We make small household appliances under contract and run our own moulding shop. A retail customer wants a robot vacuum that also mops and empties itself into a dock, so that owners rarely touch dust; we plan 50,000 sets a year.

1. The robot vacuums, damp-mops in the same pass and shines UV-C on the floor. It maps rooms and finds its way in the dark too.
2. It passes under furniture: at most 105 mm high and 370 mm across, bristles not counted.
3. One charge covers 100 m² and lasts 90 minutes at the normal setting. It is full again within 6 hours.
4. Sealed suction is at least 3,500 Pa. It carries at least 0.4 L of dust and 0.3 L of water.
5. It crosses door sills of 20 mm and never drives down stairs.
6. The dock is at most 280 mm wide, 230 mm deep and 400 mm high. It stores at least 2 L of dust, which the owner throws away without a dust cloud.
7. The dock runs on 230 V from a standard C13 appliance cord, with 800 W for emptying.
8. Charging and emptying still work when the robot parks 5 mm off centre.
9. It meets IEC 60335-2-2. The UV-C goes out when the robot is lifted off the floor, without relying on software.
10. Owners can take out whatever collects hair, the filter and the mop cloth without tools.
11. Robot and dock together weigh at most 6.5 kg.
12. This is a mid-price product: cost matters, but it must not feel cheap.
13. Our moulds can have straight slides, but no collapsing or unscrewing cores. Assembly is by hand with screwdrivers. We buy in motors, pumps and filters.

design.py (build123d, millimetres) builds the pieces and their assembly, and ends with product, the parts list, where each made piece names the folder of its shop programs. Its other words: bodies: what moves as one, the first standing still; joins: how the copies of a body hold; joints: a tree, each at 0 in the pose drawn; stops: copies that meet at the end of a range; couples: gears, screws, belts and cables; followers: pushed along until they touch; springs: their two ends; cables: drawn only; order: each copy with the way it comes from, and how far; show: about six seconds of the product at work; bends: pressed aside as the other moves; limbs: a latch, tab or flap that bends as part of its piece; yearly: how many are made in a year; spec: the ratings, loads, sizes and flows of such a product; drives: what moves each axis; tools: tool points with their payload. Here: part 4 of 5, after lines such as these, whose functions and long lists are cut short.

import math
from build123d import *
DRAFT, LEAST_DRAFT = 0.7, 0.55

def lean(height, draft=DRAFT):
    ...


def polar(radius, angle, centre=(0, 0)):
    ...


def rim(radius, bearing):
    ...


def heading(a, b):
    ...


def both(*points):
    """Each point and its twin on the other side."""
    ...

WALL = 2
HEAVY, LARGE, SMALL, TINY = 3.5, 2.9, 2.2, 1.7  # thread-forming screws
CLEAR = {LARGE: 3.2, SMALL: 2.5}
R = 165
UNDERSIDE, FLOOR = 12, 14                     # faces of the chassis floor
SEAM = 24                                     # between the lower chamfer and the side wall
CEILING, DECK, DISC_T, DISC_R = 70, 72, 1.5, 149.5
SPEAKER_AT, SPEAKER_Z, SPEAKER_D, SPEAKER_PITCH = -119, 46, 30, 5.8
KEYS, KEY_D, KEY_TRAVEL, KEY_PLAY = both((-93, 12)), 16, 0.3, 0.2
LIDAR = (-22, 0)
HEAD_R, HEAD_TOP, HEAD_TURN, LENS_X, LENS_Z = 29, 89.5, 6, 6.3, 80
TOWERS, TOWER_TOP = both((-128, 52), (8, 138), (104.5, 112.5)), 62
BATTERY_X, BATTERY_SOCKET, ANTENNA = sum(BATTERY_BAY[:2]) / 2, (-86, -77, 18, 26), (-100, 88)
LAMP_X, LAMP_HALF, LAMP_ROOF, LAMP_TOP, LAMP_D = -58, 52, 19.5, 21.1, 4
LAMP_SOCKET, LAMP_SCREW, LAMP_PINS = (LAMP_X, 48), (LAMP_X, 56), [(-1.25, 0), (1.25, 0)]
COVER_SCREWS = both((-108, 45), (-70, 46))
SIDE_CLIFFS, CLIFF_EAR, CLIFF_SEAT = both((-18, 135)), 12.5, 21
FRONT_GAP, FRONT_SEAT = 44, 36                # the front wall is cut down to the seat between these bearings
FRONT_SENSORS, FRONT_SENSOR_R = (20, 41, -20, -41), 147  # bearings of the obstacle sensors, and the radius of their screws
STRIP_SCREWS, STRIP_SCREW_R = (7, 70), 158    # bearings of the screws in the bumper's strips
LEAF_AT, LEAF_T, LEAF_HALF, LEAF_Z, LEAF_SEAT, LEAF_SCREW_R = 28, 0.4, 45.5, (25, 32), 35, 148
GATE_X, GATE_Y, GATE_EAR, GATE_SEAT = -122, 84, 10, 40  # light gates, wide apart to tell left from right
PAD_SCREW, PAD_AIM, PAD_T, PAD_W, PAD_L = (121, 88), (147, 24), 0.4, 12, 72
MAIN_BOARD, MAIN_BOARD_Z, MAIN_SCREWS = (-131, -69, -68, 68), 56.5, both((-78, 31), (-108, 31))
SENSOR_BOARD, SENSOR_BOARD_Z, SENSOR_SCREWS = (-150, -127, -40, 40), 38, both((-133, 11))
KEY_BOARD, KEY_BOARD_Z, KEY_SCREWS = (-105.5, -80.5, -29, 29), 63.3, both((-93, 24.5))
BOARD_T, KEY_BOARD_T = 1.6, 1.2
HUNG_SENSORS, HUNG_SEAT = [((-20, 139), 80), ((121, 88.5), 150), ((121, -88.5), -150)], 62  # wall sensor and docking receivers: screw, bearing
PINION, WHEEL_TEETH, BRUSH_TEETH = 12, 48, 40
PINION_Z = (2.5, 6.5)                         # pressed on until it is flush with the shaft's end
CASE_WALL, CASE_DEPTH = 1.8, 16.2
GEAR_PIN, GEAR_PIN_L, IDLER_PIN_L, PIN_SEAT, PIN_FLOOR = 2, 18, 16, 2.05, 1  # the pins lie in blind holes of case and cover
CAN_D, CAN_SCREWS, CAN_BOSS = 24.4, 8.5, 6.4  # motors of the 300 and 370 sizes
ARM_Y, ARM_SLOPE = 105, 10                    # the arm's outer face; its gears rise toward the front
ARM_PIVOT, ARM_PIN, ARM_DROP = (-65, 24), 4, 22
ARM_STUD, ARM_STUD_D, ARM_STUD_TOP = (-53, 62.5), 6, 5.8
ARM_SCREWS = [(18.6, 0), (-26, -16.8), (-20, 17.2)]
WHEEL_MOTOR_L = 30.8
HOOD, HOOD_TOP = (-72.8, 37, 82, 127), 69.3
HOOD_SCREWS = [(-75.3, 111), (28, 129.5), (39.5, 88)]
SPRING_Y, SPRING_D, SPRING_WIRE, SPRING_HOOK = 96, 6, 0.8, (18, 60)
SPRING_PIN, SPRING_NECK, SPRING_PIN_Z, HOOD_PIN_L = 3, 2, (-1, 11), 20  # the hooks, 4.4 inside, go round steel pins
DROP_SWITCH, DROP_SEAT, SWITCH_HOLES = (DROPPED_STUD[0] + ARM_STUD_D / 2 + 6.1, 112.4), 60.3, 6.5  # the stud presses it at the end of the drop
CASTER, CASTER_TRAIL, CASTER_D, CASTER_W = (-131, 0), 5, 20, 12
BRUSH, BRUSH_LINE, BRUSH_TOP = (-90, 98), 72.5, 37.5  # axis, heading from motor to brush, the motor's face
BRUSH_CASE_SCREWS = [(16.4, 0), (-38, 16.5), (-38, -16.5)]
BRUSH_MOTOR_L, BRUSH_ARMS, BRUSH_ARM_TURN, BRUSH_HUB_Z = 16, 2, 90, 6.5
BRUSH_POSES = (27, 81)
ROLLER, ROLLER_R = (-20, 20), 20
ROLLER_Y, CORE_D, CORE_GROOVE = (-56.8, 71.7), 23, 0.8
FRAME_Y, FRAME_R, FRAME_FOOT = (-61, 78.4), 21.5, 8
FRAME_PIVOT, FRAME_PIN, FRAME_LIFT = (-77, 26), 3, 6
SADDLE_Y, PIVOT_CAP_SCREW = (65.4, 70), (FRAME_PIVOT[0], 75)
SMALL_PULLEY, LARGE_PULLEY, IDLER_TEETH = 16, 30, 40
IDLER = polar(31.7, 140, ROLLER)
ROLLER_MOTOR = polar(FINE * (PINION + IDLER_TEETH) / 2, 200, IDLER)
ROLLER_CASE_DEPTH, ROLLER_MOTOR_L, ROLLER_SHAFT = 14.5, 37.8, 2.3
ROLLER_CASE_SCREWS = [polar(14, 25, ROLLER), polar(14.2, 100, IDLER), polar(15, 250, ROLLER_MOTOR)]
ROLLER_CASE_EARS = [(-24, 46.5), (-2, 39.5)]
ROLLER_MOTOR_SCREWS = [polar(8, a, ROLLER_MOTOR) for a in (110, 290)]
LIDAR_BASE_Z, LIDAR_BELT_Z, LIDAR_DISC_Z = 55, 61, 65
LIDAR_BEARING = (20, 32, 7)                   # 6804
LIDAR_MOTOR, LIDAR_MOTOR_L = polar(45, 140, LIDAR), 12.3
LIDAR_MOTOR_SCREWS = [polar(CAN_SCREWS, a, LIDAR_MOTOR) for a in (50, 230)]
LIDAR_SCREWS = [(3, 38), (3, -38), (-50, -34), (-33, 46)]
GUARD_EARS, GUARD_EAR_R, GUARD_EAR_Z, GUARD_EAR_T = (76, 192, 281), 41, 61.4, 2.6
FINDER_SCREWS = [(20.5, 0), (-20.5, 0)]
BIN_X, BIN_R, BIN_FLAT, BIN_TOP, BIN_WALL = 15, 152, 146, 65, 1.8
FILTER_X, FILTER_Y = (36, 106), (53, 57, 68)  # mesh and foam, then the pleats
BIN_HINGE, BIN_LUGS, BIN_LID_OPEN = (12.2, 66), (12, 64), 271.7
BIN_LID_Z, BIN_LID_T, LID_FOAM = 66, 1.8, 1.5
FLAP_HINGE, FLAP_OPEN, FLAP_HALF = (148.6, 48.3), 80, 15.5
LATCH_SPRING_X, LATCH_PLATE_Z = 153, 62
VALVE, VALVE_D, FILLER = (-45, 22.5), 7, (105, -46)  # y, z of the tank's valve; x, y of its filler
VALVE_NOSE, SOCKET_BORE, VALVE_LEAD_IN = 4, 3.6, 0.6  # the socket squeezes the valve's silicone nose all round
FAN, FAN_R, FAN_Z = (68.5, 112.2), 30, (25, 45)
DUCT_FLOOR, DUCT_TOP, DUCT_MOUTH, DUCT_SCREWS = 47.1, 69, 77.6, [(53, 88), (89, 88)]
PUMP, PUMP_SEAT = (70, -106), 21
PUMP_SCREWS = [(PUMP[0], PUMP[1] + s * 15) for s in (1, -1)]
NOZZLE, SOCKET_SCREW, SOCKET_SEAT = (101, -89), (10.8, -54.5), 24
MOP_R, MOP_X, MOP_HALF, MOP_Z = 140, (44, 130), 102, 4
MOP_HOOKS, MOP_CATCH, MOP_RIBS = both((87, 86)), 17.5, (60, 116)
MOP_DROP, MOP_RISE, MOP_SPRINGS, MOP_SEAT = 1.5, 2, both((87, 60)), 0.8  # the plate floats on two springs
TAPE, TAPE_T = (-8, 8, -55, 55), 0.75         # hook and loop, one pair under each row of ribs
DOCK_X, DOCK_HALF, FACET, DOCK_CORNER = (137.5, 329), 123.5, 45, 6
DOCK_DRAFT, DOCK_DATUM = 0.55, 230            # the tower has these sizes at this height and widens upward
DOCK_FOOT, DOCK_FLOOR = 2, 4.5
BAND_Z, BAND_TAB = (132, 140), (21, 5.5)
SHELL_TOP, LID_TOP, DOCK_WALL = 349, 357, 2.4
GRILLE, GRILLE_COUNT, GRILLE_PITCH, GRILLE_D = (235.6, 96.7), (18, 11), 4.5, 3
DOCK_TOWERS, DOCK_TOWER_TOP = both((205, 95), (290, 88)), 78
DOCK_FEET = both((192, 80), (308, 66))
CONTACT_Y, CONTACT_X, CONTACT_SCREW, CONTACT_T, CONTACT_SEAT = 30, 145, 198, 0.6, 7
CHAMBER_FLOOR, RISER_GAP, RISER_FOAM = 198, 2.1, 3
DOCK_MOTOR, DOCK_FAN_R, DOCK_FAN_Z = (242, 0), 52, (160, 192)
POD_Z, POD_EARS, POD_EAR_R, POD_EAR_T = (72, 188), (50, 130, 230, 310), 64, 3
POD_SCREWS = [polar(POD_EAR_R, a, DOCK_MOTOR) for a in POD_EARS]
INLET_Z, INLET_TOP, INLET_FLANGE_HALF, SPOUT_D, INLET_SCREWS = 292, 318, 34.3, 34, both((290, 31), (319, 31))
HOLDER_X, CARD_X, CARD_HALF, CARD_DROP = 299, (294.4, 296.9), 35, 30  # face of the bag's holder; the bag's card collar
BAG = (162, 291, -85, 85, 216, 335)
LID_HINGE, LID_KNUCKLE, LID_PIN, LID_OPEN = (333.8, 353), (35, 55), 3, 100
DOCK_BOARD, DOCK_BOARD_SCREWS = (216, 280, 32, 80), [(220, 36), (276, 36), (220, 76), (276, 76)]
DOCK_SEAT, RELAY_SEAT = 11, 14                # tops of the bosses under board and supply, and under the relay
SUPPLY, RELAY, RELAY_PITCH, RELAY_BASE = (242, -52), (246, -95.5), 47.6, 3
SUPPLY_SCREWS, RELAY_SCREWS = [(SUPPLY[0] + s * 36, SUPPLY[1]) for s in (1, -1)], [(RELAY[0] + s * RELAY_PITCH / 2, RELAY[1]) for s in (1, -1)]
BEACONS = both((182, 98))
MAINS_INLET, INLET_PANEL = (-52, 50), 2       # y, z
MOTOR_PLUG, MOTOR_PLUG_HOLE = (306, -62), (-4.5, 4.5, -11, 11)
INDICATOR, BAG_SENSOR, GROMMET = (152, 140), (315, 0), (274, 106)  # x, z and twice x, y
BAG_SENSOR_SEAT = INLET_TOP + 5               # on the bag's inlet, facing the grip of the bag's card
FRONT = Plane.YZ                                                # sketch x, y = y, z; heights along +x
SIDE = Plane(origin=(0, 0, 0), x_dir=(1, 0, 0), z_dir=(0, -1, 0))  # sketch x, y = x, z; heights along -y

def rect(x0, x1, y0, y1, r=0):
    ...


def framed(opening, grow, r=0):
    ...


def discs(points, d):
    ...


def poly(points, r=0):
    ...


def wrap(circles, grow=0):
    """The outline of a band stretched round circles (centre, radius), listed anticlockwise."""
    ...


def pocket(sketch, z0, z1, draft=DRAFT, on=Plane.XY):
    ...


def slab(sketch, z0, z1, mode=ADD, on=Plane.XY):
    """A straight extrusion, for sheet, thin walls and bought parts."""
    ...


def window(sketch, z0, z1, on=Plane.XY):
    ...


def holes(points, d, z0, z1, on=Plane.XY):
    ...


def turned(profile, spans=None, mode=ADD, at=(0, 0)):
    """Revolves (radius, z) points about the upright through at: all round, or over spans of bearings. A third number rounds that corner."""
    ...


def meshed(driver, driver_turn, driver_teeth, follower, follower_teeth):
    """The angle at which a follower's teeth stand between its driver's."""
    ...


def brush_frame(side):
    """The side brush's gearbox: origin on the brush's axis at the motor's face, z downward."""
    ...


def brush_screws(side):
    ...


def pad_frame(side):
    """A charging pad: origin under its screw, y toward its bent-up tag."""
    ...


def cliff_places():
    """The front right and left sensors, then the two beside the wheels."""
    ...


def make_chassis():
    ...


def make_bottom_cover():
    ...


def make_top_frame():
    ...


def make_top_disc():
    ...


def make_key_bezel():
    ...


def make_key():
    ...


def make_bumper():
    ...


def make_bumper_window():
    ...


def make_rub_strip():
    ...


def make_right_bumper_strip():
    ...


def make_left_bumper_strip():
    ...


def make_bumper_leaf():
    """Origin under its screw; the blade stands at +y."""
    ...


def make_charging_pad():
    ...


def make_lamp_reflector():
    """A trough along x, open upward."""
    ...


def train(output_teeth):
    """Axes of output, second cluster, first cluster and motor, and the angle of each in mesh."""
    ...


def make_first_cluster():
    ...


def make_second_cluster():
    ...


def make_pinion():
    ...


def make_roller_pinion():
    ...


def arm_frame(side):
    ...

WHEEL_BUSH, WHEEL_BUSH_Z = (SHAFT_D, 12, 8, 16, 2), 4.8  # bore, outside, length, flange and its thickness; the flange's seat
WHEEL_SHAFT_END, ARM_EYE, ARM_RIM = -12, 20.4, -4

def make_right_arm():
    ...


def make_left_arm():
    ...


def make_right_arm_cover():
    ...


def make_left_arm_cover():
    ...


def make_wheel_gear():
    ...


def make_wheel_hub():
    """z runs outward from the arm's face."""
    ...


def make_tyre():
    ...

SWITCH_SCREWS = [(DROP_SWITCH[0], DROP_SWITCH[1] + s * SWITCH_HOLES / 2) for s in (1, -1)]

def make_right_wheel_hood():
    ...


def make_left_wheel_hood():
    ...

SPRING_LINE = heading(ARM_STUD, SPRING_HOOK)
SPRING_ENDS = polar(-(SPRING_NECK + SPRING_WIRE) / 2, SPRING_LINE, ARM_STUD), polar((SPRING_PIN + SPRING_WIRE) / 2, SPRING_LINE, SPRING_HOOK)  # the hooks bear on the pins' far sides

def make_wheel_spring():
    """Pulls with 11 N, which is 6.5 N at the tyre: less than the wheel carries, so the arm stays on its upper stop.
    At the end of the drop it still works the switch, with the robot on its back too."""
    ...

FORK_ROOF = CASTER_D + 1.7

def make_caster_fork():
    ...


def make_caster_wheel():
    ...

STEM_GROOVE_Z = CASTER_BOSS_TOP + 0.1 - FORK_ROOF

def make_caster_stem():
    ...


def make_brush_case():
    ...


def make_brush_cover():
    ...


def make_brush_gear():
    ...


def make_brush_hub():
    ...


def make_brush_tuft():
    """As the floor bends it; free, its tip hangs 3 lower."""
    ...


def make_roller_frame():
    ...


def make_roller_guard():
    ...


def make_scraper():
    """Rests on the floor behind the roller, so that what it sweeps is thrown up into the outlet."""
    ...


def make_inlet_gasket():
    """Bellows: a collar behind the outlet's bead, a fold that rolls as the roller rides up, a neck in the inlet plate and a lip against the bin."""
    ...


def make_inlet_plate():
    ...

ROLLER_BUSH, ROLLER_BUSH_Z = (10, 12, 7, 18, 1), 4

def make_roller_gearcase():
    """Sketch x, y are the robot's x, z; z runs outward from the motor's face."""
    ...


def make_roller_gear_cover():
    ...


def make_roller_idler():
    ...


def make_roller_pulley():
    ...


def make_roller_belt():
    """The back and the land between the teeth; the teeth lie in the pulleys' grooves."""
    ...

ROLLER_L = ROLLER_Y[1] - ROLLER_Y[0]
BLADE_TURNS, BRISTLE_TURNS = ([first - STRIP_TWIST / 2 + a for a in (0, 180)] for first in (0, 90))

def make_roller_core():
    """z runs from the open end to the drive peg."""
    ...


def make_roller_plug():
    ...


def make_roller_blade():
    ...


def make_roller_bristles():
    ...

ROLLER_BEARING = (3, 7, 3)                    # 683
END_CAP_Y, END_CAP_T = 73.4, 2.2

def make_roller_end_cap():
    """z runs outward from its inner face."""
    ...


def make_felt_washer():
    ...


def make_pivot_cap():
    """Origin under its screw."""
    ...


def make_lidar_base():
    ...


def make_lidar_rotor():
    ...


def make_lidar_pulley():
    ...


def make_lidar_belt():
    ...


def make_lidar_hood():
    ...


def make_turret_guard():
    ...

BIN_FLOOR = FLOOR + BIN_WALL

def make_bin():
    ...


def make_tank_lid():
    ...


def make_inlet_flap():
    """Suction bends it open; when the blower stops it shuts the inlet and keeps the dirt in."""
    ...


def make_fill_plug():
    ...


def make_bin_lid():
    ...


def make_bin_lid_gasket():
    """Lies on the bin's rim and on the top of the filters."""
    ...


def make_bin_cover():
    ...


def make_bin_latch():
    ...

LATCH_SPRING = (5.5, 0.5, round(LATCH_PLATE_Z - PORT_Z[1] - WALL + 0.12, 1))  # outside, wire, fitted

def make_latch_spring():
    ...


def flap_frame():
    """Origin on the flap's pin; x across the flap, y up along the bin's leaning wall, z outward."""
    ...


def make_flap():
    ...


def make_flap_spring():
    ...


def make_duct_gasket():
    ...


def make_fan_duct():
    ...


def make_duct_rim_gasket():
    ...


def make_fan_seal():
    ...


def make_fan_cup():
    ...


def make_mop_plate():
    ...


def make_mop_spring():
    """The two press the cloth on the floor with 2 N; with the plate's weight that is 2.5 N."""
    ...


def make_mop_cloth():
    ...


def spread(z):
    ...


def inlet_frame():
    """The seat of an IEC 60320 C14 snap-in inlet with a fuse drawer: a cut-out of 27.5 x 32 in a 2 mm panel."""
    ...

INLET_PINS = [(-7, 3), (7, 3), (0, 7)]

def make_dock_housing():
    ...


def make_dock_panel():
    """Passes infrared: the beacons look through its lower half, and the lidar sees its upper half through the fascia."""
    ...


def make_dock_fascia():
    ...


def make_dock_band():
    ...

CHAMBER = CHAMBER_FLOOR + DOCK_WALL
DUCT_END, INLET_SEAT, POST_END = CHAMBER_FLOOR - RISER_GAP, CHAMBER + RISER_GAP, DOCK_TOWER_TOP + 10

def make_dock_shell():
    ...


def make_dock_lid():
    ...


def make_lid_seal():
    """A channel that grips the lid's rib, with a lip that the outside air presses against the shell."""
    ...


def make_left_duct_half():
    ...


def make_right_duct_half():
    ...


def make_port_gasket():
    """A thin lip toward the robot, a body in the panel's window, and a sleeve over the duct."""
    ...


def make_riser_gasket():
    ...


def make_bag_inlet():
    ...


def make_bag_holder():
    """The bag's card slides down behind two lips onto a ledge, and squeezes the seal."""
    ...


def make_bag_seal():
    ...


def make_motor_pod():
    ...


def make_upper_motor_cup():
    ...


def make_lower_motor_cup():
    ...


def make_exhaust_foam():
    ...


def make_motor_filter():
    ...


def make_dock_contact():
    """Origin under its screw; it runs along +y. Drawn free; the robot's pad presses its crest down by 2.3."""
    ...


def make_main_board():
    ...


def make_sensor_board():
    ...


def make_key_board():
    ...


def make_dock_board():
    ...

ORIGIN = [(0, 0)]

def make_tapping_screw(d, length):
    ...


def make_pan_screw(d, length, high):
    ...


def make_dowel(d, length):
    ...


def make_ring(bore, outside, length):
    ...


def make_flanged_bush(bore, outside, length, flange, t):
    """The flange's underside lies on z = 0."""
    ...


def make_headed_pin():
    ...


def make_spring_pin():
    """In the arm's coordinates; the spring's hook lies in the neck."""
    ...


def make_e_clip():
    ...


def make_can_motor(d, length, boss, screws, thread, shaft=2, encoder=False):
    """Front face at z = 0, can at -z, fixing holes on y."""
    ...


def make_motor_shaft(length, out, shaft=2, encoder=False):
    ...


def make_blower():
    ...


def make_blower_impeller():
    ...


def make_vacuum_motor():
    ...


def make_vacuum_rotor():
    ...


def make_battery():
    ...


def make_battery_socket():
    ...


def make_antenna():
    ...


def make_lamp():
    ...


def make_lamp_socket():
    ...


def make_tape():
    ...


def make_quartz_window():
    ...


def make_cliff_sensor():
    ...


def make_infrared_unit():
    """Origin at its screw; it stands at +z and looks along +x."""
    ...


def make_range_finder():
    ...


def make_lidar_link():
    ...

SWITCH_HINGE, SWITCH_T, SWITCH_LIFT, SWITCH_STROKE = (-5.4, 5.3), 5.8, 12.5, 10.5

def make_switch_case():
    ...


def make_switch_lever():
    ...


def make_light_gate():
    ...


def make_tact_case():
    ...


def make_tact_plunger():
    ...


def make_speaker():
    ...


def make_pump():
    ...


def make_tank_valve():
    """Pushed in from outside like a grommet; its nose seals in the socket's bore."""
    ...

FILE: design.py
def make_water_socket():
    y, z = VALVE
    with BuildPart() as p:
        slab(rect(y - 4.5, y + 4.5, z - 3, z + 5, 1), BIN_X - 7.5, BIN_X - 2, on=FRONT)
        slab(rect(y - 3.06, y + 3.06, z - 3, z + 3), BIN_X - 2, BIN_X - 0.6, on=FRONT)
        slab(discs([(BIN_X - 5, y)], 3.4), z + 5, z + 10)
        slab(rect(BIN_X - 7, BIN_X - 2, SOCKET_SCREW[1] - 3, y, 1), SOCKET_SEAT, SOCKET_SEAT + 1.5)  # ear
        holes([SOCKET_SCREW], CLEAR[SMALL], SOCKET_SEAT, SOCKET_SEAT + 1.5)
        holes([VALVE], SOCKET_BORE, BIN_X - 6, BIN_X + 1, FRONT)
        pocket(discs([VALVE], SOCKET_BORE + 2 * VALVE_LEAD_IN), BIN_X - 0.6, BIN_X - 0.6 - VALVE_LEAD_IN, 45, FRONT)
        holes([(BIN_X - 5, y)], 2, z, z + 10)
    return p.part


def make_nozzle():
    with BuildPart() as p:
        turned([(0.8, UNDERSIDE - 2.5), (2, UNDERSIDE - 2.5), (3.2, UNDERSIDE - 0.6), (3.2, UNDERSIDE), (2.7, UNDERSIDE), (2.7, FLOOR), (4, FLOOR), (4, FLOOR + 1.5), (1.7, FLOOR + 1.5), (1.7, FLOOR + 7), (0.8, FLOOR + 7)])
    return p.part


def make_hepa_filter():
    (x0, x1), (y0, y1), z0, z1 = FILTER_X, FILTER_Y[1:], BIN_FLOOR, BIN_TOP
    with BuildPart() as p:
        slab(rect(x0 + 0.1, x1 - 0.1, y0, y1 - 0.1), z0, z1)
        window(Sketch([rect(x0 + 4 + k * 4, x0 + 5.6 + k * 4, *((y0, y1 - 2) if k % 2 else (y0 + 2, y1))).face() for k in range(16)]), z0 + 3, z1 - 3)
    return p.part


def make_prefilter():
    with BuildPart() as p:
        slab(rect(FILTER_X[0] + 0.1, FILTER_X[1] - 0.1, FILTER_Y[0] + 0.1, FILTER_Y[1]), BIN_FLOOR, BIN_TOP)
    return p.part


def make_dust_bag():
    x0, x1, y0, y1, z0, z1 = BAG
    with BuildPart() as p:
        slab(rect(x0, x1, y0, y1, 28), z0, z1)
        fillet(p.faces().filter_by(Plane.XY).edges(), 12)
        window(rect(x0 + 1, x1 - 1, y0 + 1, y1 - 1, 27), z0 + 12, z1 - 12)
        window(rect(x0 + 12, x1 - 12, y0 + 12, y1 - 12, 16), z0 + 1, z1 - 1)
        slab(rect(x1 - 37, x1 - 0.5, -18, 18), INLET_Z + 17, INLET_Z + 18)  # rubber flap, as the air holds it open; it springs shut over the hole
        slab(discs([(0, INLET_Z)], 40), x1 - 1, CARD_X[0], on=FRONT)
        slab(rect(-CARD_HALF, CARD_HALF, INLET_Z - CARD_DROP, INLET_Z + CARD_DROP, 4) + rect(-15, 15, INLET_Z, z1 + 3, 4), *CARD_X, on=FRONT)  # card collar with its grip
        holes([(0, INLET_Z)], 33, x1 - 3, HOLDER_X, FRONT)
    return p.part


def make_power_supply():
    screws = SUPPLY_SCREWS[0][0] - SUPPLY[0]
    with BuildPart() as p:
        slab(rect(-screws - 4, screws + 4, -20, 20, 2), 0, BOARD_T)
        slab(rect(-31, 31, -20, 20, 1), BOARD_T, 24)
        holes([(-screws, 0), (screws, 0)], CLEAR[SMALL], 0, BOARD_T)
    return p.part


RELAY_TERMINAL = (24.3, 12.7, 17.5)           # mains at -x, control at +x


def make_relay():
    x, y, top = RELAY_TERMINAL
    with BuildPart() as p:
        slab(rect(-30, 30, -22.5, 22.5, 2), 0, RELAY_BASE)
        slab(rect(-29.5, 29.5, -22, 22, 2), RELAY_BASE, 23)
        for end in (1, -1):
            window(wrap([((end * RELAY_PITCH / 2, 0), 5), ((end * 40, 0), 5)]), RELAY_BASE, 23)
            window(Sketch([rect(end * 18.3, end * 30, s * y - 5.5, s * y + 5.5).face() for s in (1, -1)]), 14, 23)
            slab(discs(both((end * x, y)), 7), 14, top)
        holes([(end * RELAY_PITCH / 2, 0) for end in (1, -1)], 4.5, 0, RELAY_BASE)
        slab(rect(-29.5, 29.5, -22, 22, 2), 23, 24.5)  # terminal cover
        holes(both((x, y), (-x, y)), 4.5, 23, 24.5)
        holes([(end * RELAY_PITCH / 2, 0) for end in (1, -1)], 9, 23, 24.5)
    return p.part


MOTOR_PLUG_Z, MOTOR_PLUG_PITCH = (BAND_Z[0] - 12, BAND_Z[0] + 18), 6.35


def make_motor_connector():
    """Socket and plug are drawn mated."""
    (x0, x1, y0, y1), (z0, z1), deck = MOTOR_PLUG_HOLE, MOTOR_PLUG_Z, BAND_Z[0]
    with BuildPart() as p:
        slab(framed(MOTOR_PLUG_HOLE, -0.1), z0, deck + WALL)
        slab(framed(MOTOR_PLUG_HOLE, 1.5, 1), deck + WALL, deck + 2 * WALL)
        slab(framed(MOTOR_PLUG_HOLE, -0.8, 1), deck + 2 * WALL, z1)
        for y, way in ((y0, -1), (y1, 1)):  # catches
            slab(poly([(y - way * 0.2, deck - 0.1), (y + way * 0.6, deck - 0.1), (y - way * 0.2, deck - 5)]), x0 + 2, x1 - 2, on=FRONT)
    return p.part


def make_mains_inlet():
    """z = 0 is the panel's outer face."""
    with BuildPart() as p:
        slab(rect(-15.5, 15.5, -18, 18, 2), 0, 3)
        window(rect(-12, 12, -14.2, -6.2) - rect(-11.5, 11.5, -13.7, -6.7), 1.5, 3)  # fuse drawer
        slab(rect(-13.55, 13.55, -15.8, 15.8, 2.3), -24, 0)
        for side in (1, -1):  # catches
            slab(poly([(side * 13.25, -INLET_PANEL - 0.1), (side * 14.5, -INLET_PANEL - 0.1), (side * 13.25, -INLET_PANEL - 6)]), -4, 4, on=SIDE)
        window(poly([(-12.3, -3.3), (12.3, -3.3), (12.3, 8.3), (7.3, 13.3), (-7.3, 13.3), (-12.3, 8.3)]), -13.5, 3)
        slab(Sketch([rect(x - 1, x + 1, y - 2, y + 2).face() for x, y in INLET_PINS]), -14, 1.5)
        slab(Sketch([rect(x - 0.4, x + 0.4, y - 3.15, y + 3.15).face() for x, y in INLET_PINS]), -32, -24)
    return p.part


def make_grommet():
    with BuildPart() as p:
        turned([(1, -1.2), (3, -1.2), (3.5, 0), (2.7, 0), (2.7, DOCK_WALL), (3.5, DOCK_WALL), (3.5, DOCK_WALL + 1), (1, DOCK_WALL + 1)])
    return p.part


def make_led():
    with BuildPart() as p:
        turned([(0, 0), (2.9, 0), (2.9, 1), (2.5, 1), (2.5, 6.1), (2.2, 7.3), (1.3, 8.25), (0, 8.6)])
        slab(Sketch([rect(s * 1.25 - 0.25, s * 1.25 + 0.25, -0.25, 0.25).face() for s in (1, -1)]), 0, -4)
    return p.part


def make_foot():
    with BuildPart() as p:
        slab(discs(ORIGIN, 12), -DOCK_FOOT, 0)
    return p.part


# ================================================================ places
SIDES = {"right": 1, "left": -1}
DOWN = Rot(180, 0, 0)
ARM = {hand: arm_frame(side).location for hand, side in SIDES.items()}
GEARBOX = {hand: brush_frame(side).location for hand, side in SIDES.items()}
ROLLER_CASE = SIDE.offset(-FRAME_Y[0]).location
HEAD = Pos(*LIDAR) * Rot(0, 0, HEAD_TURN)
FLAP = flap_frame().location
WHEEL_AXES, WHEEL_TURNS = train(WHEEL_TEETH)
BRUSH_AXES, BRUSH_TURNS = train(BRUSH_TEETH)


def along(point, way, x_dir=None):
    return (Plane(origin=point, x_dir=x_dir, z_dir=way) if x_dir else Plane(origin=point, z_dir=way)).location


def across(at, y, way=1):
    """On an axis along y through an (x, z)."""
    return along((at[0], y, at[1]), (0, way, 0), (1, 0, 0))


def from_above(points, z, frame=Location()):
    return [frame * Pos(x, y, z) for x, y in points]


def from_below(points, z, frame=Location()):
    return [frame * Pos(x, y, z) * DOWN for x, y in points]


def in_train(k):
    """The k-th shaft from the output of the right and left wheel's gearbox, then of the right and left brush's."""
    return [frame * Pos(*axes[k]) * Rot(0, 0, turns[k]) for frames, axes, turns in ((ARM, WHEEL_AXES, WHEEL_TURNS), (GEARBOX, BRUSH_AXES, BRUSH_TURNS)) for frame in frames.values()]


def in_pad(side):
    return pad_frame(side).location


def looking(at, z, angle, hung=False):
    return Pos(*at, z) * Rot(0, 0, angle) * (DOWN if hung else Location())


WHEELS = [place * DOWN for place in in_train(0)[:2]]
BRUSHES = [Pos(BRUSH[0], side * BRUSH[1]) * Rot(0, 0, side * BRUSH_LINE - BRUSH_TURNS[0] + pose) for side, pose in zip(SIDES.values(), BRUSH_POSES)]
ROLLER_PLACE = across(ROLLER, ROLLER_Y[1], -1)
ROLLER_PINION_TURN = heading(ROLLER_MOTOR, IDLER)
ROLLER_MOTOR_PLACE = ROLLER_CASE * Pos(*ROLLER_MOTOR) * Rot(0, 0, ROLLER_PINION_TURN)
LIDAR_MOTOR_PLACE = Pos(*LIDAR_MOTOR, LIDAR_BASE_Z) * Rot(0, 0, heading(LIDAR, LIDAR_MOTOR))
DROP_SWITCHES = [along((DROP_SWITCH[0], side * DROP_SWITCH[1], DROP_SEAT - SWITCH_T * (side < 0)), (0, 0, -side), (0, -side, 0)) for side in SIDES.values()]
LEAVES = [Pos(*rim(LEAF_SCREW_R, side * LEAF_AT), LEAF_SEAT) * Rot(0, 0, 90 - side * LEAF_AT) for side in SIDES.values()]
SPRING_WAY = polar(1, SPRING_LINE)
SPEAKER_SEAT = R - 4.2 + lean(CEILING - SPEAKER_Z, LEAST_DRAFT)
SPEAKER_PLACE = along((*rim(SPEAKER_SEAT, SPEAKER_AT), SPEAKER_Z), (*rim(-1, SPEAKER_AT), -lean(1, LEAST_DRAFT)))
DOCK_SLOPE = lean(1, DOCK_DRAFT)
FOAMS = [along((GRILLE[0], side * (DOCK_HALF + spread(GRILLE[1]) - DOCK_WALL), GRILLE[1]), (0, -side, DOCK_SLOPE), (1, 0, 0)) for side in SIDES.values()]
HUNG = [looking(at, HUNG_SEAT, 180 - bearing, True) for at, bearing in HUNG_SENSORS]
BAG_EYE = looking(BAG_SENSOR, BAG_SENSOR_SEAT, 180)
INLET_PLACE = inlet_frame().location
RELAY_PLACE = Pos(*RELAY, RELAY_SEAT) * Rot(0, 0, 180)
BLADES, BRISTLES = ([ROLLER_PLACE * Rot(0, 0, turn) for turn in turns] for turns in (BLADE_TURNS, BRISTLE_TURNS))
CLIFFS = cliff_places()
EYES = [looking(rim(FRONT_SENSOR_R, bearing), FRONT_SEAT, 180 - bearing) for bearing in FRONT_SENSORS]
GATES = [looking((GATE_X, side * GATE_Y), GATE_SEAT, 90 - side * 90) for side in SIDES.values()]
KEY_SEAT = KEY_BOARD_Z + KEY_BOARD_T
COVER_TOP = CASE_DEPTH + CASE_WALL

LONG_SCREWS = {
    **{f"{hand} hub": [place * Pos(0, 0, WALL - WHEEL_SHAFT_END)] for hand, place in zip(SIDES, WHEELS)},
    "hoods": from_below(both(*HOOD_SCREWS), UNDERSIDE),
    "brush cases": from_above(brush_screws(1) + brush_screws(-1), BRUSH_TOP),
    "lidar": from_below(LIDAR_SCREWS, LIDAR_BASE_Z),
    "top": from_below(TOWERS, TOWER_TOP - WALL),
    "pod": from_below(POD_SCREWS, POD_Z[1] - POD_EAR_T),
    "tower": from_below(DOCK_TOWERS, DOCK_TOWER_TOP - WALL)}
MEDIUM_SCREWS = {
    "roller case": from_above(ROLLER_CASE_EARS, WALL, ROLLER_CASE),
    "guard": from_below([polar(GUARD_EAR_R, a, LIDAR) for a in GUARD_EARS], GUARD_EAR_Z)}
SHORT_SCREWS = {
    **{f"{hand} arm": from_above([(x, side * y) for x, y in ARM_SCREWS], COVER_TOP, ARM[hand]) for hand, side in SIDES.items()},
    **{f"{hand} brush cover": from_above(BRUSH_CASE_SCREWS, COVER_TOP, GEARBOX[hand]) for hand in SIDES},
    **{f"{hand} brush": from_below([(BRUSH[0], side * BRUSH[1])], BRUSH_HUB_Z) for hand, side in SIDES.items()},
    "roller cover": from_above(ROLLER_CASE_SCREWS, ROLLER_CASE_DEPTH + CASE_WALL, ROLLER_CASE),
    "pivot caps": from_above(both(PIVOT_CAP_SCREW), FRAME_PIVOT[1] + FRAME_PIN / 2 + 0.1 + WALL),
    "cliff": [place * Pos(CLIFF_EAR, 0, CLIFF_SEAT + 1.5) for place in CLIFFS] + from_above([LAMP_SCREW], LAMP_TOP + 1.5),
    "pads": from_below(both(PAD_SCREW), UNDERSIDE - PAD_T),
    "pump": from_above(PUMP_SCREWS, PUMP_SEAT + 1.5) + from_above([SOCKET_SCREW], SOCKET_SEAT + 1.5),
    "leaves": [place * Pos(0, 0, LEAF_T) for place in LEAVES],
    "front": [place * Pos(0, 0, 1.5) for place in EYES] + [place * Pos(0, -GATE_EAR, 1.5) for place in GATES],
    "sensor board": from_above(SENSOR_SCREWS, SENSOR_BOARD_Z + BOARD_T),
    "main board": from_above(MAIN_SCREWS, MAIN_BOARD_Z + BOARD_T),
    "finder": from_above(FINDER_SCREWS, LIDAR_DISC_Z + WALL + 1.5, HEAD),
    "keys": from_below(KEY_SCREWS, KEY_BOARD_Z),
    "duct": from_below(DUCT_SCREWS, DUCT_FLOOR),
    "hung": from_below([at for at, bearing in HUNG_SENSORS], HUNG_SEAT - 1.5),
    "strips": from_below([rim(STRIP_SCREW_R, side * b) for side in SIDES.values() for b in STRIP_SCREWS], SEAM - 1.8),
    "bottom": from_below(COVER_SCREWS, UNDERSIDE - WALL),
    "dock units": from_above([*DOCK_BOARD_SCREWS, *SUPPLY_SCREWS], DOCK_SEAT + BOARD_T) + from_above(BEACONS, DOCK_SEAT + 1.5),
    "chamber": from_above(INLET_SCREWS, INLET_SEAT + WALL) + from_above([BAG_SENSOR], BAG_SENSOR_SEAT + 1.5),
    "contacts": from_above(both((CONTACT_SCREW, CONTACT_Y)), CONTACT_SEAT + CONTACT_T)}

MOTOR_SCREWS = {
    **{f"{hand} {unit} motor": from_above([(0, CAN_SCREWS), (0, -CAN_SCREWS)], WALL, place)
       for (unit, hand), place in zip([(u, h) for u in ("wheel", "brush") for h in SIDES], in_train(3))},
    "roller motor": from_above(ROLLER_MOTOR_SCREWS, WALL, ROLLER_CASE)}


def every(groups):
    return [place for places in groups.values() for place in places]


if __name__ == "__main__":
    cached = {}

    def piece(make, *sizes):
        return cached.get((make, sizes)) or cached.setdefault((make, sizes), make(*sizes))

    def copies(places, make, *sizes):
        return [place * piece(make, *sizes) for place in places]

    HERE = Location()
    assembly = Compound(children=[
        HERE * make_chassis(),  # Chassis-1
        HERE * make_bottom_cover(),  # Bottom cover-1
        HERE * make_top_frame(),  # Top frame-1
        HERE * make_top_disc(),  # Top disc-1
        HERE * make_key_bezel(),  # Key bezel-1
        *copies(from_above(KEYS, 0), make_key),  # Key
        HERE * make_bumper(),  # Bumper-1
        HERE * make_bumper_window(),  # Bumper window-1
        HERE * make_rub_strip(),  # Rub strip-1
        HERE * make_right_bumper_strip(),  # Right bumper strip-1
        HERE * make_left_bumper_strip(),  # Left bumper strip-1
        *copies(LEAVES, make_bumper_leaf),  # Bumper leaf spring
        *copies([in_pad(1), in_pad(-1)], make_charging_pad),  # Charging pad
        HERE * make_right_wheel_hood(),  # Right wheel hood-1
        HERE * make_left_wheel_hood(),  # Left wheel hood-1
        ARM["right"] * make_right_arm(),  # Right arm-1
        ARM["left"] * make_left_arm(),  # Left arm-1
        ARM["right"] * make_right_arm_cover(),  # Right arm cover-1
        ARM["left"] * make_left_arm_cover(),  # Left arm cover-1
        *copies([place * Pos(0, 0, WHEEL_BUSH_Z) for place in ARM.values()], make_flanged_bush, *WHEEL_BUSH),  # Wheel bush
        *copies([across(ARM_PIVOT, side * (HOOD[2] + 0.2), side) for side in SIDES.values()], make_dowel, ARM_PIN, 26),  # Arm pin
        *copies(in_train(0)[:2], make_wheel_gear),  # Wheel gear
        *copies(in_train(1), make_second_cluster),  # Second cluster
        *copies(in_train(2), make_first_cluster),  # First cluster
        *copies(in_train(3), make_pinion),  # Pinion
        *copies([place * Pos(0, 0, PIN_FLOOR) for place in in_train(1) + in_train(2)], make_dowel, GEAR_PIN, GEAR_PIN_L),  # Gear pin
        *copies(in_train(3)[:2], make_can_motor, CAN_D, WHEEL_MOTOR_L, CAN_BOSS, CAN_SCREWS, 2.5, 2, True),  # Wheel motor
        *copies(in_train(3)[:2], make_motor_shaft, WHEEL_MOTOR_L, PINION_Z[1], 2, True),  # Wheel motor rotor
        *copies(WHEELS, make_wheel_hub),  # Wheel hub
        *copies(WHEELS, make_tyre),  # Tyre
        *copies([across(ARM_STUD, side * ARM_Y, -side) for side in SIDES.values()], make_spring_pin),  # Spring pin
        *copies([across(SPRING_HOOK, side * (HOOD[2] + 0.6), side) for side in SIDES.values()], make_dowel, SPRING_PIN, HOOD_PIN_L),  # Hood pin
        *copies([along((SPRING_ENDS[0][0], side * SPRING_Y, SPRING_ENDS[0][1]), (SPRING_WAY[0], 0, SPRING_WAY[1])) for side in SIDES.values()], make_wheel_spring),  # Wheel spring
        *copies(DROP_SWITCHES, make_switch_case),  # Drop switch
        *copies(DROP_SWITCHES, make_switch_lever),  # Drop switch lever
        Pos(*CASTER) * make_caster_fork(),  # Caster fork-1
        Pos(*CASTER, FORK_ROOF) * make_caster_stem(),  # Caster stem-1
        Pos(*CASTER, FORK_ROOF + STEM_GROOVE_Z + 0.02) * make_e_clip(),  # Caster clip-1
        across((CASTER[0] + CASTER_TRAIL, CASTER_D / 2), 0) * make_caster_wheel(),  # Caster wheel-1
        across((CASTER[0] + CASTER_TRAIL, CASTER_D / 2), -9) * make_dowel(GEAR_PIN, 18),  # Caster axle-1
        *copies(GEARBOX.values(), make_brush_case),  # Brush gearcase
        *copies(GEARBOX.values(), make_brush_cover),  # Brush gear cover
        *copies([place * Rot(0, 0, -pose) for place, pose in zip(in_train(0)[2:], BRUSH_POSES)], make_brush_gear),  # Brush gear
        *copies(in_train(3)[2:], make_can_motor, CAN_D, BRUSH_MOTOR_L, CAN_BOSS, CAN_SCREWS, 2.5),  # Brush motor
        *copies(in_train(3)[2:], make_motor_shaft, BRUSH_MOTOR_L, PINION_Z[1]),  # Brush motor rotor
        *copies(BRUSHES, make_brush_hub),  # Brush hub
        *copies([place * Rot(0, 0, BRUSH_ARM_TURN + k * 360 / BRUSH_ARMS) for place in BRUSHES for k in range(BRUSH_ARMS)], make_brush_tuft),  # Brush tuft
        HERE * make_roller_frame(),  # Roller frame-1
        HERE * make_roller_guard(),  # Roller guard-1
        HERE * make_scraper(),  # Scraper-1
        ROLLER_CASE * make_roller_gearcase(),  # Roller gearcase-1
        ROLLER_CASE * make_roller_gear_cover(),  # Roller gear cover-1
        ROLLER_CASE * Pos(*ROLLER, ROLLER_BUSH_Z) * make_flanged_bush(*ROLLER_BUSH),  # Roller bush-1
        ROLLER_CASE * Pos(*ROLLER) * make_roller_pulley(),  # Roller pulley-1
        ROLLER_CASE * Pos(*IDLER) * Rot(0, 0, meshed(ROLLER_MOTOR, ROLLER_PINION_TURN, PINION, IDLER, IDLER_TEETH)) * make_roller_idler(),  # Roller idler-1
        ROLLER_CASE * Pos(*IDLER, PIN_FLOOR) * make_dowel(GEAR_PIN, IDLER_PIN_L),  # Idler pin-1
        ROLLER_CASE * make_roller_belt(),  # Roller belt-1
        ROLLER_MOTOR_PLACE * make_can_motor(27.7, ROLLER_MOTOR_L, 10, 8, 2.5, ROLLER_SHAFT),  # Roller motor-1
        ROLLER_MOTOR_PLACE * make_motor_shaft(ROLLER_MOTOR_L, PINION_Z[1], ROLLER_SHAFT),  # Roller motor rotor-1
        ROLLER_MOTOR_PLACE * make_roller_pinion(),  # Roller pinion-1
        ROLLER_PLACE * make_roller_core(),  # Roller core-1
        ROLLER_PLACE * make_roller_plug(),  # Roller plug-1
        ROLLER_PLACE * Pos(0, 0, -5) * make_dowel(3, 14),  # Roller pin-1
        *copies(BLADES, make_roller_blade),  # Roller blade
        *copies(BRISTLES, make_roller_bristles),  # Roller bristles
        *copies([ROLLER_PLACE * Pos(0, 0, z) for z in (-1.5, ROLLER_L)], make_felt_washer),  # Felt washer
        across(ROLLER, END_CAP_Y) * make_roller_end_cap(),  # Roller end cap-1
        across(ROLLER, END_CAP_Y) * make_ring(3, 4.3, ROLLER_BEARING[2]),  # Roller bearing inner-1
        across(ROLLER, END_CAP_Y) * make_ring(4.5, *ROLLER_BEARING[1:]),  # Roller bearing outer-1
        *copies([across(FRAME_PIVOT, side * 61.5, side) for side in SIDES.values()], make_dowel, FRAME_PIN, 8),  # Frame pin
        *copies([place * Pos(0, 0, -WALL) * Rot(0, 0, turn) for place, turn in zip(SHORT_SCREWS["pivot caps"], (0, 180))], make_pivot_cap),  # Pivot cap
        HERE * make_inlet_gasket(),  # Inlet gasket-1
        HERE * make_inlet_plate(),  # Inlet plate-1
        HERE * make_lidar_base(),  # Lidar base-1
        Pos(*LIDAR) * make_lidar_link(),  # Lidar link-1
        Pos(*LIDAR, LIDAR_BASE_Z + 3) * make_ring(LIDAR_BEARING[0], 23.8, LIDAR_BEARING[2]),  # Lidar bearing inner-1
        Pos(*LIDAR, LIDAR_BASE_Z + 3) * make_ring(24.2, *LIDAR_BEARING[1:]),  # Lidar bearing outer-1
        HEAD * make_lidar_rotor(),  # Lidar rotor-1
        HEAD * make_range_finder(),  # Range finder-1
        HEAD * make_lidar_hood(),  # Lidar hood-1
        LIDAR_MOTOR_PLACE * make_can_motor(CAN_D, LIDAR_MOTOR_L, CAN_BOSS, CAN_SCREWS, 2),  # Lidar motor-1
        LIDAR_MOTOR_PLACE * make_motor_shaft(LIDAR_MOTOR_L, LIDAR_BELT_Z + 2.5 - LIDAR_BASE_Z),  # Lidar motor rotor-1
        Pos(*LIDAR_MOTOR) * make_lidar_pulley(),  # Lidar pulley-1
        HERE * make_lidar_belt(),  # Lidar belt-1
        Pos(*LIDAR) * make_turret_guard(),  # Turret guard-1
        HERE * make_bin(),  # Bin-1
        HERE * make_tank_lid(),  # Tank lid-1
        Pos(*FILLER) * make_fill_plug(),  # Fill plug-1
        HERE * make_tank_valve(),  # Tank valve-1
        HERE * make_inlet_flap(),  # Inlet flap-1
        HERE * make_bin_lid(),  # Bin lid-1
        Pos(0, 0, BIN_LID_Z - LID_FOAM) * make_bin_lid_gasket(),  # Bin lid gasket-1
        *copies([across(BIN_HINGE, y, way) for y, way in zip((BIN_LUGS[0] - 2, BIN_LUGS[1] + 2), (-1, 1))], make_headed_pin),  # Bin lid pin
        HERE * make_hepa_filter(),  # HEPA filter-1
        HERE * make_prefilter(),  # Prefilter-1
        HERE * make_bin_cover(),  # Bin cover-1
        HERE * make_bin_latch(),  # Bin latch-1
        Pos(LATCH_SPRING_X, 0, LATCH_PLATE_Z - LATCH_SPRING[2]) * make_latch_spring(),  # Latch spring-1
        FLAP * make_flap(),  # Discharge flap-1
        FLAP * make_flap_spring(),  # Flap spring-1
        across(FLAP_HINGE, -21) * make_dowel(GEAR_PIN, 42),  # Flap pin-1
        Pos(*FAN) * make_fan_cup(),  # Fan cup-1
        Pos(*FAN) * make_blower(),  # Blower-1
        Pos(*FAN) * make_blower_impeller(),  # Blower impeller-1
        Pos(*FAN, FAN_Z[1]) * make_fan_seal(),  # Fan seal-1
        HERE * make_fan_duct(),  # Fan duct-1
        Pos(0, 0, CEILING - LID_FOAM) * make_duct_rim_gasket(),  # Duct rim gasket-1
        Pos(0, DUCT_MOUTH + lean(DUCT_TOP), 0) * Rot(DRAFT, 0, 0) * SIDE.location * make_duct_gasket(),  # Duct gasket-1
        Pos(*PUMP) * make_pump(),  # Pump-1
        HERE * make_water_socket(),  # Water socket-1
        Pos(*NOZZLE) * make_nozzle(),  # Drip nozzle-1
        HERE * make_mop_plate(),  # Mop plate-1
        HERE * make_mop_cloth(),  # Mop cloth-1
        *copies(from_above(MOP_SPRINGS, MOP_Z + WALL), make_mop_spring),  # Mop spring
        *copies([Pos(x, 0, MOP_Z + TAPE_T) for x in MOP_RIBS], make_tape),  # Hook tape
        *copies([Pos(x, 0, MOP_Z) for x in MOP_RIBS], make_tape),  # Loop tape
        Pos(BATTERY_X, 0, UNDERSIDE) * make_battery(),  # Battery-1
        HERE * make_battery_socket(),  # Battery socket-1
        Pos(*ANTENNA, CEILING) * make_antenna(),  # Antenna-1
        Pos(LAMP_X, 0) * make_lamp(),  # UV lamp-1
        Pos(*LAMP_SOCKET) * make_lamp_socket(),  # Lamp socket-1
        Pos(LAMP_X, 0, LAMP_ROOF) * Rot(0, 0, 90) * DOWN * make_lamp_reflector(),  # Lamp reflector-1
        Pos(LAMP_X, 0, UNDERSIDE) * make_quartz_window(),  # Quartz window-1
        *copies(CLIFFS, make_cliff_sensor),  # Cliff sensor
        *copies(HUNG + [BAG_EYE] + EYES, make_infrared_unit),  # Infrared sensor
        SPEAKER_PLACE * make_speaker(),  # Speaker-1
        Pos(0, 0, MAIN_BOARD_Z) * make_main_board(),  # Main board-1
        Pos(0, 0, SENSOR_BOARD_Z) * make_sensor_board(),  # Sensor board-1
        *copies(GATES, make_light_gate),  # Light gate
        Pos(0, 0, KEY_BOARD_Z) * make_key_board(),  # Key board-1
        *copies(from_above(KEYS, KEY_SEAT), make_tact_case),  # Key switch
        *copies(from_above(KEYS, KEY_SEAT), make_tact_plunger),  # Key switch plunger
        HERE * make_dock_housing(),  # Dock housing-1
        HERE * make_dock_panel(),  # Dock panel-1
        HERE * make_dock_fascia(),  # Dock fascia-1
        HERE * make_dock_band(),  # Dock band-1
        HERE * make_dock_shell(),  # Dock shell-1
        HERE * make_dock_lid(),  # Dock lid-1
        HERE * make_lid_seal(),  # Lid seal-1
        *copies([across(LID_HINGE, side * (LID_KNUCKLE[0] - 3), side) for side in SIDES.values()], make_dowel, LID_PIN, 26),  # Dock lid pin
        HERE * make_left_duct_half(),  # Left duct half-1
        HERE * make_right_duct_half(),  # Right duct half-1
        HERE * make_port_gasket(),  # Port gasket-1
        *copies([Pos(0, 0, z) for z in (CHAMBER_FLOOR - RISER_FOAM, CHAMBER)], make_riser_gasket),  # Riser gasket
        HERE * make_bag_inlet(),  # Bag inlet-1
        HERE * make_bag_holder(),  # Bag holder-1
        along((HOLDER_X, 0, INLET_Z), (-1, 0, 0)) * make_bag_seal(),  # Bag seal-1
        Pos(*GROMMET, CHAMBER_FLOOR) * make_grommet(),  # Grommet-1
        HERE * make_dust_bag(),  # Dust bag-1
        Pos(*DOCK_MOTOR, CHAMBER) * make_motor_filter(),  # Motor filter-1
        Pos(*DOCK_MOTOR) * make_motor_pod(),  # Motor pod-1
        Pos(*DOCK_MOTOR) * make_upper_motor_cup(),  # Upper motor cup-1
        Pos(*DOCK_MOTOR) * make_lower_motor_cup(),  # Lower motor cup-1
        Pos(*DOCK_MOTOR) * make_vacuum_motor(),  # Dock motor-1
        Pos(*DOCK_MOTOR) * make_vacuum_rotor(),  # Dock motor rotor-1
        Pos(*DOCK_MOTOR, POD_Z[0] + WALL) * make_ring(35.4, 78.4, 12),  # Exhaust filter-1
        *copies(FOAMS, make_exhaust_foam),  # Exhaust foam
        *copies([Pos(x, y, CONTACT_SEAT) * Rot(0, 0, 90) for x, y in both((CONTACT_SCREW, CONTACT_Y))], make_dock_contact),  # Dock contact
        Pos(0, 0, DOCK_SEAT) * make_dock_board(),  # Dock board-1
        Pos(*SUPPLY, DOCK_SEAT) * make_power_supply(),  # Power supply-1
        RELAY_PLACE * make_relay(),  # Relay-1
        INLET_PLACE * make_mains_inlet(),  # Mains inlet-1
        Pos(*MOTOR_PLUG) * make_motor_connector(),  # Motor connector-1
        *copies([looking(at, DOCK_SEAT, 180) for at in BEACONS], make_infrared_unit),  # Beacon
        along((INDICATOR[0], 0, INDICATOR[1]), (-1, 0, 0), (0, 1, 0)) * Pos(0, 0, -1) * make_led(),  # Indicator-1
        *copies(from_above(DOCK_FEET, DOCK_FOOT), make_foot),  # Dock foot
        *copies(every(LONG_SCREWS), make_tapping_screw, LARGE, 9.5),  # Long screw
        *copies(every(MEDIUM_SCREWS), make_tapping_screw, SMALL, 8),  # Medium screw
        *copies(every(SHORT_SCREWS), make_tapping_screw, SMALL, 6.5),  # Short screw
        *copies(from_below([(x, side * y) for side in SIDES.values() for x, y in SWITCH_SCREWS], DROP_SEAT - SWITCH_T), make_tapping_screw, TINY, 9.5),  # Switch screw
        *copies(from_above(RELAY_SCREWS, RELAY_SEAT + RELAY_BASE), make_tapping_screw, HEAVY, 13),  # Relay screw
        *copies(every(MOTOR_SCREWS), make_pan_screw, 2.5, 5, 2.1),  # Motor screw
        *copies(from_above(LIDAR_MOTOR_SCREWS, LIDAR_BASE_Z + WALL), make_pan_screw, 2, 4, 1.6),  # Lidar motor screw
    ])


# ================================================================ product
def named(piece, *numbers):
    return [f"{piece}-{n}" for n in numbers or (1,)]


def one(*pieces):
    return [f"{piece}-1" for piece in pieces]


def screws(*uses):
    """The copies of the screws of these uses."""
    table = [(f"{piece}-{n}", use) for piece, groups in (("Long screw", LONG_SCREWS), ("Medium screw", MEDIUM_SCREWS), ("Short screw", SHORT_SCREWS), ("Motor screw", MOTOR_SCREWS))
             for n, use in enumerate((use for use, places in groups.items() for _ in places), 1)]
    return [name for name, use in table if use in uses]


def point(place, at=(0, 0, 0)):
    return [round(v, 3) for v in (place * Pos(*at)).position]


def way(place, direction=(0, 0, 1)):
    return [round(v, 5) for v in (place * Pos(*direction)).position - place.position]


def at_y(xz, y=0):
    return [xz[0], y, xz[1]]


def made(material, finish, *names, **more):
    return {name: {"folder": name.lower().replace(" ", "_"), "material": material, "finish": finish, **more} for name in names}


def bought(name, what, material, finish, grams, **more):
    return {name: {"bought": what, "material": material, "finish": finish, "grams": grams, **more}}


def standard(**parts):
    return {name.replace("_", " "): {"bought": what} for name, what in parts.items()}


def knurled_pin(name, d, length):
    return bought(name, f"knurled pin {d} x {length}, steel, straight knurl at one end", "steel", "steel", round(0.0062 * d * d * length, 2))


def motor(name, what, grams, shaft_grams, screws_at, thread, pitch):
    tapped = [{"male": False, "d": thread, "pitch": pitch, "from": [0, s * screws_at, 0], "to": [0, s * screws_at, -5]} for s in (1, -1)]
    return bought(name, what, "steel", "zinc steel", grams, threads=tapped) | bought(f"{name} rotor", what, "steel", "steel", shaft_grams)


def hinge(name, on, place, **more):
    return {"name": name, "type": "hinge", "on": on, "moves": name, "at": point(place), "axis": way(place), **more}


def slide(name, on, at, axis, travel, **more):
    return {"name": name, "type": "slide", "on": on, "moves": name, "at": list(at), "axis": list(axis), "range": [0, travel], **more}


def put(copies, direction=None, travel=60, **more):
    step = {"put": [copies] if isinstance(copies, str) else copies, **more}
    return step | {"from": list(direction), "travel": travel} if direction else step


def group(name, steps, direction, travel, **more):
    return [{"group": name, "steps": steps}, put(f"@{name}", direction, travel, **more)]


def cable(d, finishes, *stations, starts=None, ends=None):
    """The cores of one lead, side by side. stations: (body, point) that the lead runs smoothly through; starts, ends: a terminal for each core."""
    points, count = [Vector(*at) for body, at in stations], len(finishes)
    runs = [(points[min(k + 1, len(points) - 1)] - points[max(k - 1, 0)]).normalized() for k in range(len(points))]
    radius, side, frames, cores = d / 2 / math.sin(math.pi / count) if count > 1 else 0, Plane((0, 0, 0), z_dir=runs[0]).x_dir, [], []
    for at, run in zip(points, runs):
        side = (side - run * side.dot(run)).normalized()
        frames.append(Plane(at, side, run))
    for k, finish in enumerate(finishes):
        spots = [frame.from_local_coords(polar(radius, k * 360 / count)) for frame in frames]
        if starts:
            spots[0] = Vector(*starts[k])
        if ends:
            spots[-1] = Vector(*ends[k])
            runs[-1] = (spots[-1] - spots[-2]).normalized()
        cores.append({"d": d, "finish": finish, "through": [[body, [round(v, 2) for v in at], [round(v, 2) for v in run]] for (body, _), at, run in zip(stations, spots, runs)]})
    return cores


def on(body, *points):
    return [(body, at) for at in points]


ABOVE, BELOW, AHEAD, BEHIND, RIGHT, LEFT = (0, 0, 1), (0, 0, -1), (-1, 0, 0), (1, 0, 0), (0, 1, 0), (0, -1, 0)
SATIN, GLOSS, INSIDE, GEARS = "#2b2b2a plastic", "#0b0b0c plastic", "#3a3a3c plastic", "white plastic"

pieces = {
    **made("ABS", SATIN, "Chassis", "Bottom cover", "Top frame", "Bumper", "Right bumper strip", "Left bumper strip", "Bin cover", "Bin latch", "Dock shell", "Dock lid", "Dock fascia"),
    **made("PC", "#343436 plastic", "Top disc"),
    **made("PC", GLOSS, "Key bezel", "Key", "Bumper window", "Dock panel"),
    **made("PC-ABS", GLOSS, "Turret guard"),
    **made("ABS", "#1c1c1c plastic", "Lidar hood"),
    **made("ABS", INSIDE, "Right wheel hood", "Left wheel hood", "Right arm", "Left arm", "Wheel hub", "Brush hub",
           "Roller frame", "Roller guard", "Roller gearcase", "Roller plug", "Roller end cap", "Pivot cap", "Lidar rotor", "Discharge flap", "Fan duct", "Mop plate",
           "Left duct half", "Right duct half", "Bag inlet", "Bag holder", "Inlet plate"),
    **made("ABS", "#e8622a plastic", "Roller core"),
    **made("ABS", "#56666e plastic", "Bin", "Tank lid", "Bin lid"),
    **made("acetal (POM)", GEARS, "Wheel gear", "First cluster", "Second cluster", "Brush gear", "Roller pulley", "Roller idler", "Lidar pulley", "Caster wheel"),
    **made("acetal (POM)", INSIDE, "Caster fork"),
    **made("PA6", INSIDE, "Right arm cover", "Left arm cover", "Brush gearcase", "Brush gear cover", "Roller gear cover"),
    **made("PA6", GEARS, "Pinion", "Roller pinion"),
    **made("PA6-GF30", INSIDE, "Lidar base"),
    **made("PC-ABS V0", SATIN, "Dock housing"),
    **made("PC", "#e9e8e2 plastic", "Dock band"),
    **made("PP V0", INSIDE, "Motor pod"),
    **made("TPE", "black rubber", "Tyre"),
    **made("rubber EPDM", "#3c3c3c rubber", "Rub strip", "Fan cup", "Upper motor cup", "Lower motor cup", "Port gasket", "Scraper"),
    **made("silicone", "grey rubber", "Lid seal", "Fill plug", "Inlet gasket", "Inlet flap"),
    **made("foam", "dark grey foam", "Bag seal", "Duct gasket", "Duct rim gasket", "Bin lid gasket", "Riser gasket", "Fan seal", "Exhaust foam", "Motor filter"),
    **made("felt", "dark grey felt", "Felt washer", "Mop cloth"),
    **made("stainless spring steel 301", "stainless steel", "Bumper leaf spring", flexible=True),
    **made("phosphor bronze", "nickel", "Dock contact", flexible=True),
    **made("brass C260", "nickel", "Charging pad"),
    **made("aluminium 1050-H14", "aluminium", "Lamp reflector"),
    **made("spring steel", "zinc steel", "Wheel spring"),
    **made("stainless steel 304", "stainless steel", "Latch spring", "Mop spring"),
    **made("cold-heading steel C10C", "zinc steel", "Caster stem"),
    **made("FR4", "green", "Main board", "Sensor board", "Key board", "Dock board"),
    **standard(Long_screw="TAPPING 2.9x9.5", Medium_screw="TAPPING 2.2x8", Short_screw="TAPPING 2.2x6.5", Switch_screw="TAPPING 1.7x9.5", Relay_screw="TAPPING 3.5x13",
               Motor_screw="ISO7045 M2.5x5", Lidar_motor_screw="ISO7045 M2x4", Gear_pin="ISO2338 2x18", Idler_pin="ISO2338 2x16", Flap_pin="ISO2338 2x42",
               Caster_clip="DIN6799 3.2", Lidar_bearing_inner="BEARING 6804", Lidar_bearing_outer="BEARING 6804", Roller_bearing_inner="BEARING 683", Roller_bearing_outer="BEARING 683",
               Indicator="LED 5", Dock_foot="FOOT 12x2"),
    **knurled_pin("Arm pin", ARM_PIN, 26), **knurled_pin("Caster axle", GEAR_PIN, 18), **knurled_pin("Roller pin", ROLLER_BEARING[0], 14), **knurled_pin("Frame pin", FRAME_PIN, 8),
    **knurled_pin("Dock lid pin", LID_PIN, 26), **knurled_pin("Hood pin", SPRING_PIN, HOOD_PIN_L),
    **bought("Spring pin", "grooved pin with neck 3 x 12, steel, DIN 1469", "mild steel", "zinc steel", 0.6),
    **bought("Bin lid pin", "grooved pin 2 x 8, round head, steel, ISO 8746", "mild steel", "zinc steel", 0.25),
    **motor("Wheel motor", "brushed DC motor 370, 12 V, 6500 rpm, 14 mN m at stall, with knurled shaft and 8-pole Hall encoder", 56, 2.5, CAN_SCREWS, 2.5, 0.45),
    **motor("Brush motor", "brushed DC motor 310, 12 V, 9500 rpm, 5 mN m at stall, with knurled shaft", 28, 0.5, CAN_SCREWS, 2.5, 0.45),

    **motor("Roller motor", "brushed DC motor 385, 12 V, 9500 rpm, 50 mN m at stall, with knurled shaft", 70, 1.4, 8, 2.5, 0.45),
    **motor("Lidar motor", "brushed DC motor 300, 6 V, 5000 rpm, 3 mN m at stall, with knurled shaft", 21, 0.5, CAN_SCREWS, 2, 0.4),
    **bought("Blower", "brushless blower motor with impeller and driver, 14.4 V 35 W, 22000 rpm, 4000 Pa", "PBT", "black plastic", 105),
    **bought("Blower impeller", "brushless blower motor with impeller and driver, 14.4 V 35 W, 22000 rpm, 4000 Pa", "PBT", "white plastic", 25),
    **bought("Dock motor", "through-flow vacuum motor 230 V 800 W, 30000 rpm, with thermal cut-out", "steel", "zinc steel", 950),
    **bought("Dock motor rotor", "through-flow vacuum motor 230 V 800 W, 30000 rpm, with thermal cut-out", "steel", "aluminium", 110),
    **bought("Wheel bush", "flanged sintered bush 8 x 12 x 8, flange 16 x 2", "sintered bronze SINT-A50, oil-soaked", "bronze", 4.48),
    **bought("Roller bush", "flanged plain bush 10 x 12 x 7, flange 18, plastic", "filled pa6 with solid lubricant", "dark grey plastic", 0.56),
    **bought("Roller belt", "timing belt round-tooth 2 mm, 6 wide, endless, 110 long, 55 teeth", "rubber", "black rubber", 0.8, flexible=True),
    **bought("Lidar belt", "round drive belt 1.5 mm, endless, 180 long", "rubber", "black rubber", 0.4, flexible=True),
    **bought("Brush tuft", "nylon bristle bundle 61 long", "nylon", "#2a2a2a plastic", 0.4, flexible=True),
    **bought("Roller bristles", "tufted nylon brush strip 122 long", "nylon", "black plastic", 2, flexible=True),
    **bought("Roller blade", "rubber wiper strip, T section 9 x 5", "rubber", "#e8622a rubber", 2.2),
    **bought("Flap spring", "torsion spring, stainless, wire 0.4, bore 2.4, 9 coils, 3 N mm fitted", "stainless steel", "stainless steel", 0.1, flexible=True),
    **bought("Range finder", "triangulation range finder, 785 nm class 1 laser and line sensor, 5 V, with receiving coil", "PC", "black plastic", 22),
    **bought("Lidar link", "lidar power coil with optical data link and angle sensor, 5 V 1 W", "FR4", "green", 6),
    **bought("Drop switch", "subminiature microswitch with lever, 13 x 6, 3 A", "pbt", "black plastic", 0.5),
    **bought("Drop switch lever", "subminiature microswitch with lever, 13 x 6, 3 A", "stainless steel", "stainless steel", 0.1),
    **bought("Key switch", "sealed tact switch 6 mm square, SMD, 1.6 N, 50 mA", "pbt", "black plastic", 0.2),
    **bought("Key switch plunger", "sealed tact switch 6 mm square, SMD, 1.6 N, 50 mA", "pbt", "black plastic", 0.05),
    **bought("Light gate", "slotted photo interrupter 3.3 V, 5 mm gap, with screw ear and lead", "PC", "black plastic", 1),
    **bought("Battery", "lithium-ion pack 4S1P 18650, 14.4 V 3200 mAh, with protection board, fuse and thermistor", "steel", "green plastic", 200),
    **bought("Battery socket", "snap-in battery socket with three sprung blades, 6 A", "PA6", "black plastic", 1),
    **bought("Antenna", "self-adhesive film antenna 2.4 GHz, 30 x 10, with coaxial lead", "polyimide", "black plastic", 0.3),
    **bought("UV lamp", "cold-cathode UV-C lamp 254 nm with ballast in its end block, 14.4 V 2 W", "glass", "#c9c4ff plastic", 12),
    **bought("Lamp socket", "two-pin lamp socket with screw ear and lead, 1 A", "PBT", "white plastic", 0.6),
    **bought("Hook tape", "hook-and-loop tape 16 x 110, low profile, hook side self-adhesive", "nylon", "black fabric", 0.6),
    **bought("Loop tape", "hook-and-loop tape 16 x 110, low profile, hook side self-adhesive", "nylon", "black fabric", 0.5),
    **bought("Quartz window", "quartz glass 87 x 11 x 1", "glass", "clear", 2),
    **bought("Cliff sensor", "infrared reflex cliff sensor 3.3 V", "PC", "black plastic", 3),
    **bought("Infrared sensor", "infrared reflex sensor and 38 kHz receiver, 3 to 5 V", "PC", "black plastic", 2),
    **bought("Beacon", "infrared docking beacon 940 nm, 5 V", "PC", "black plastic", 2),
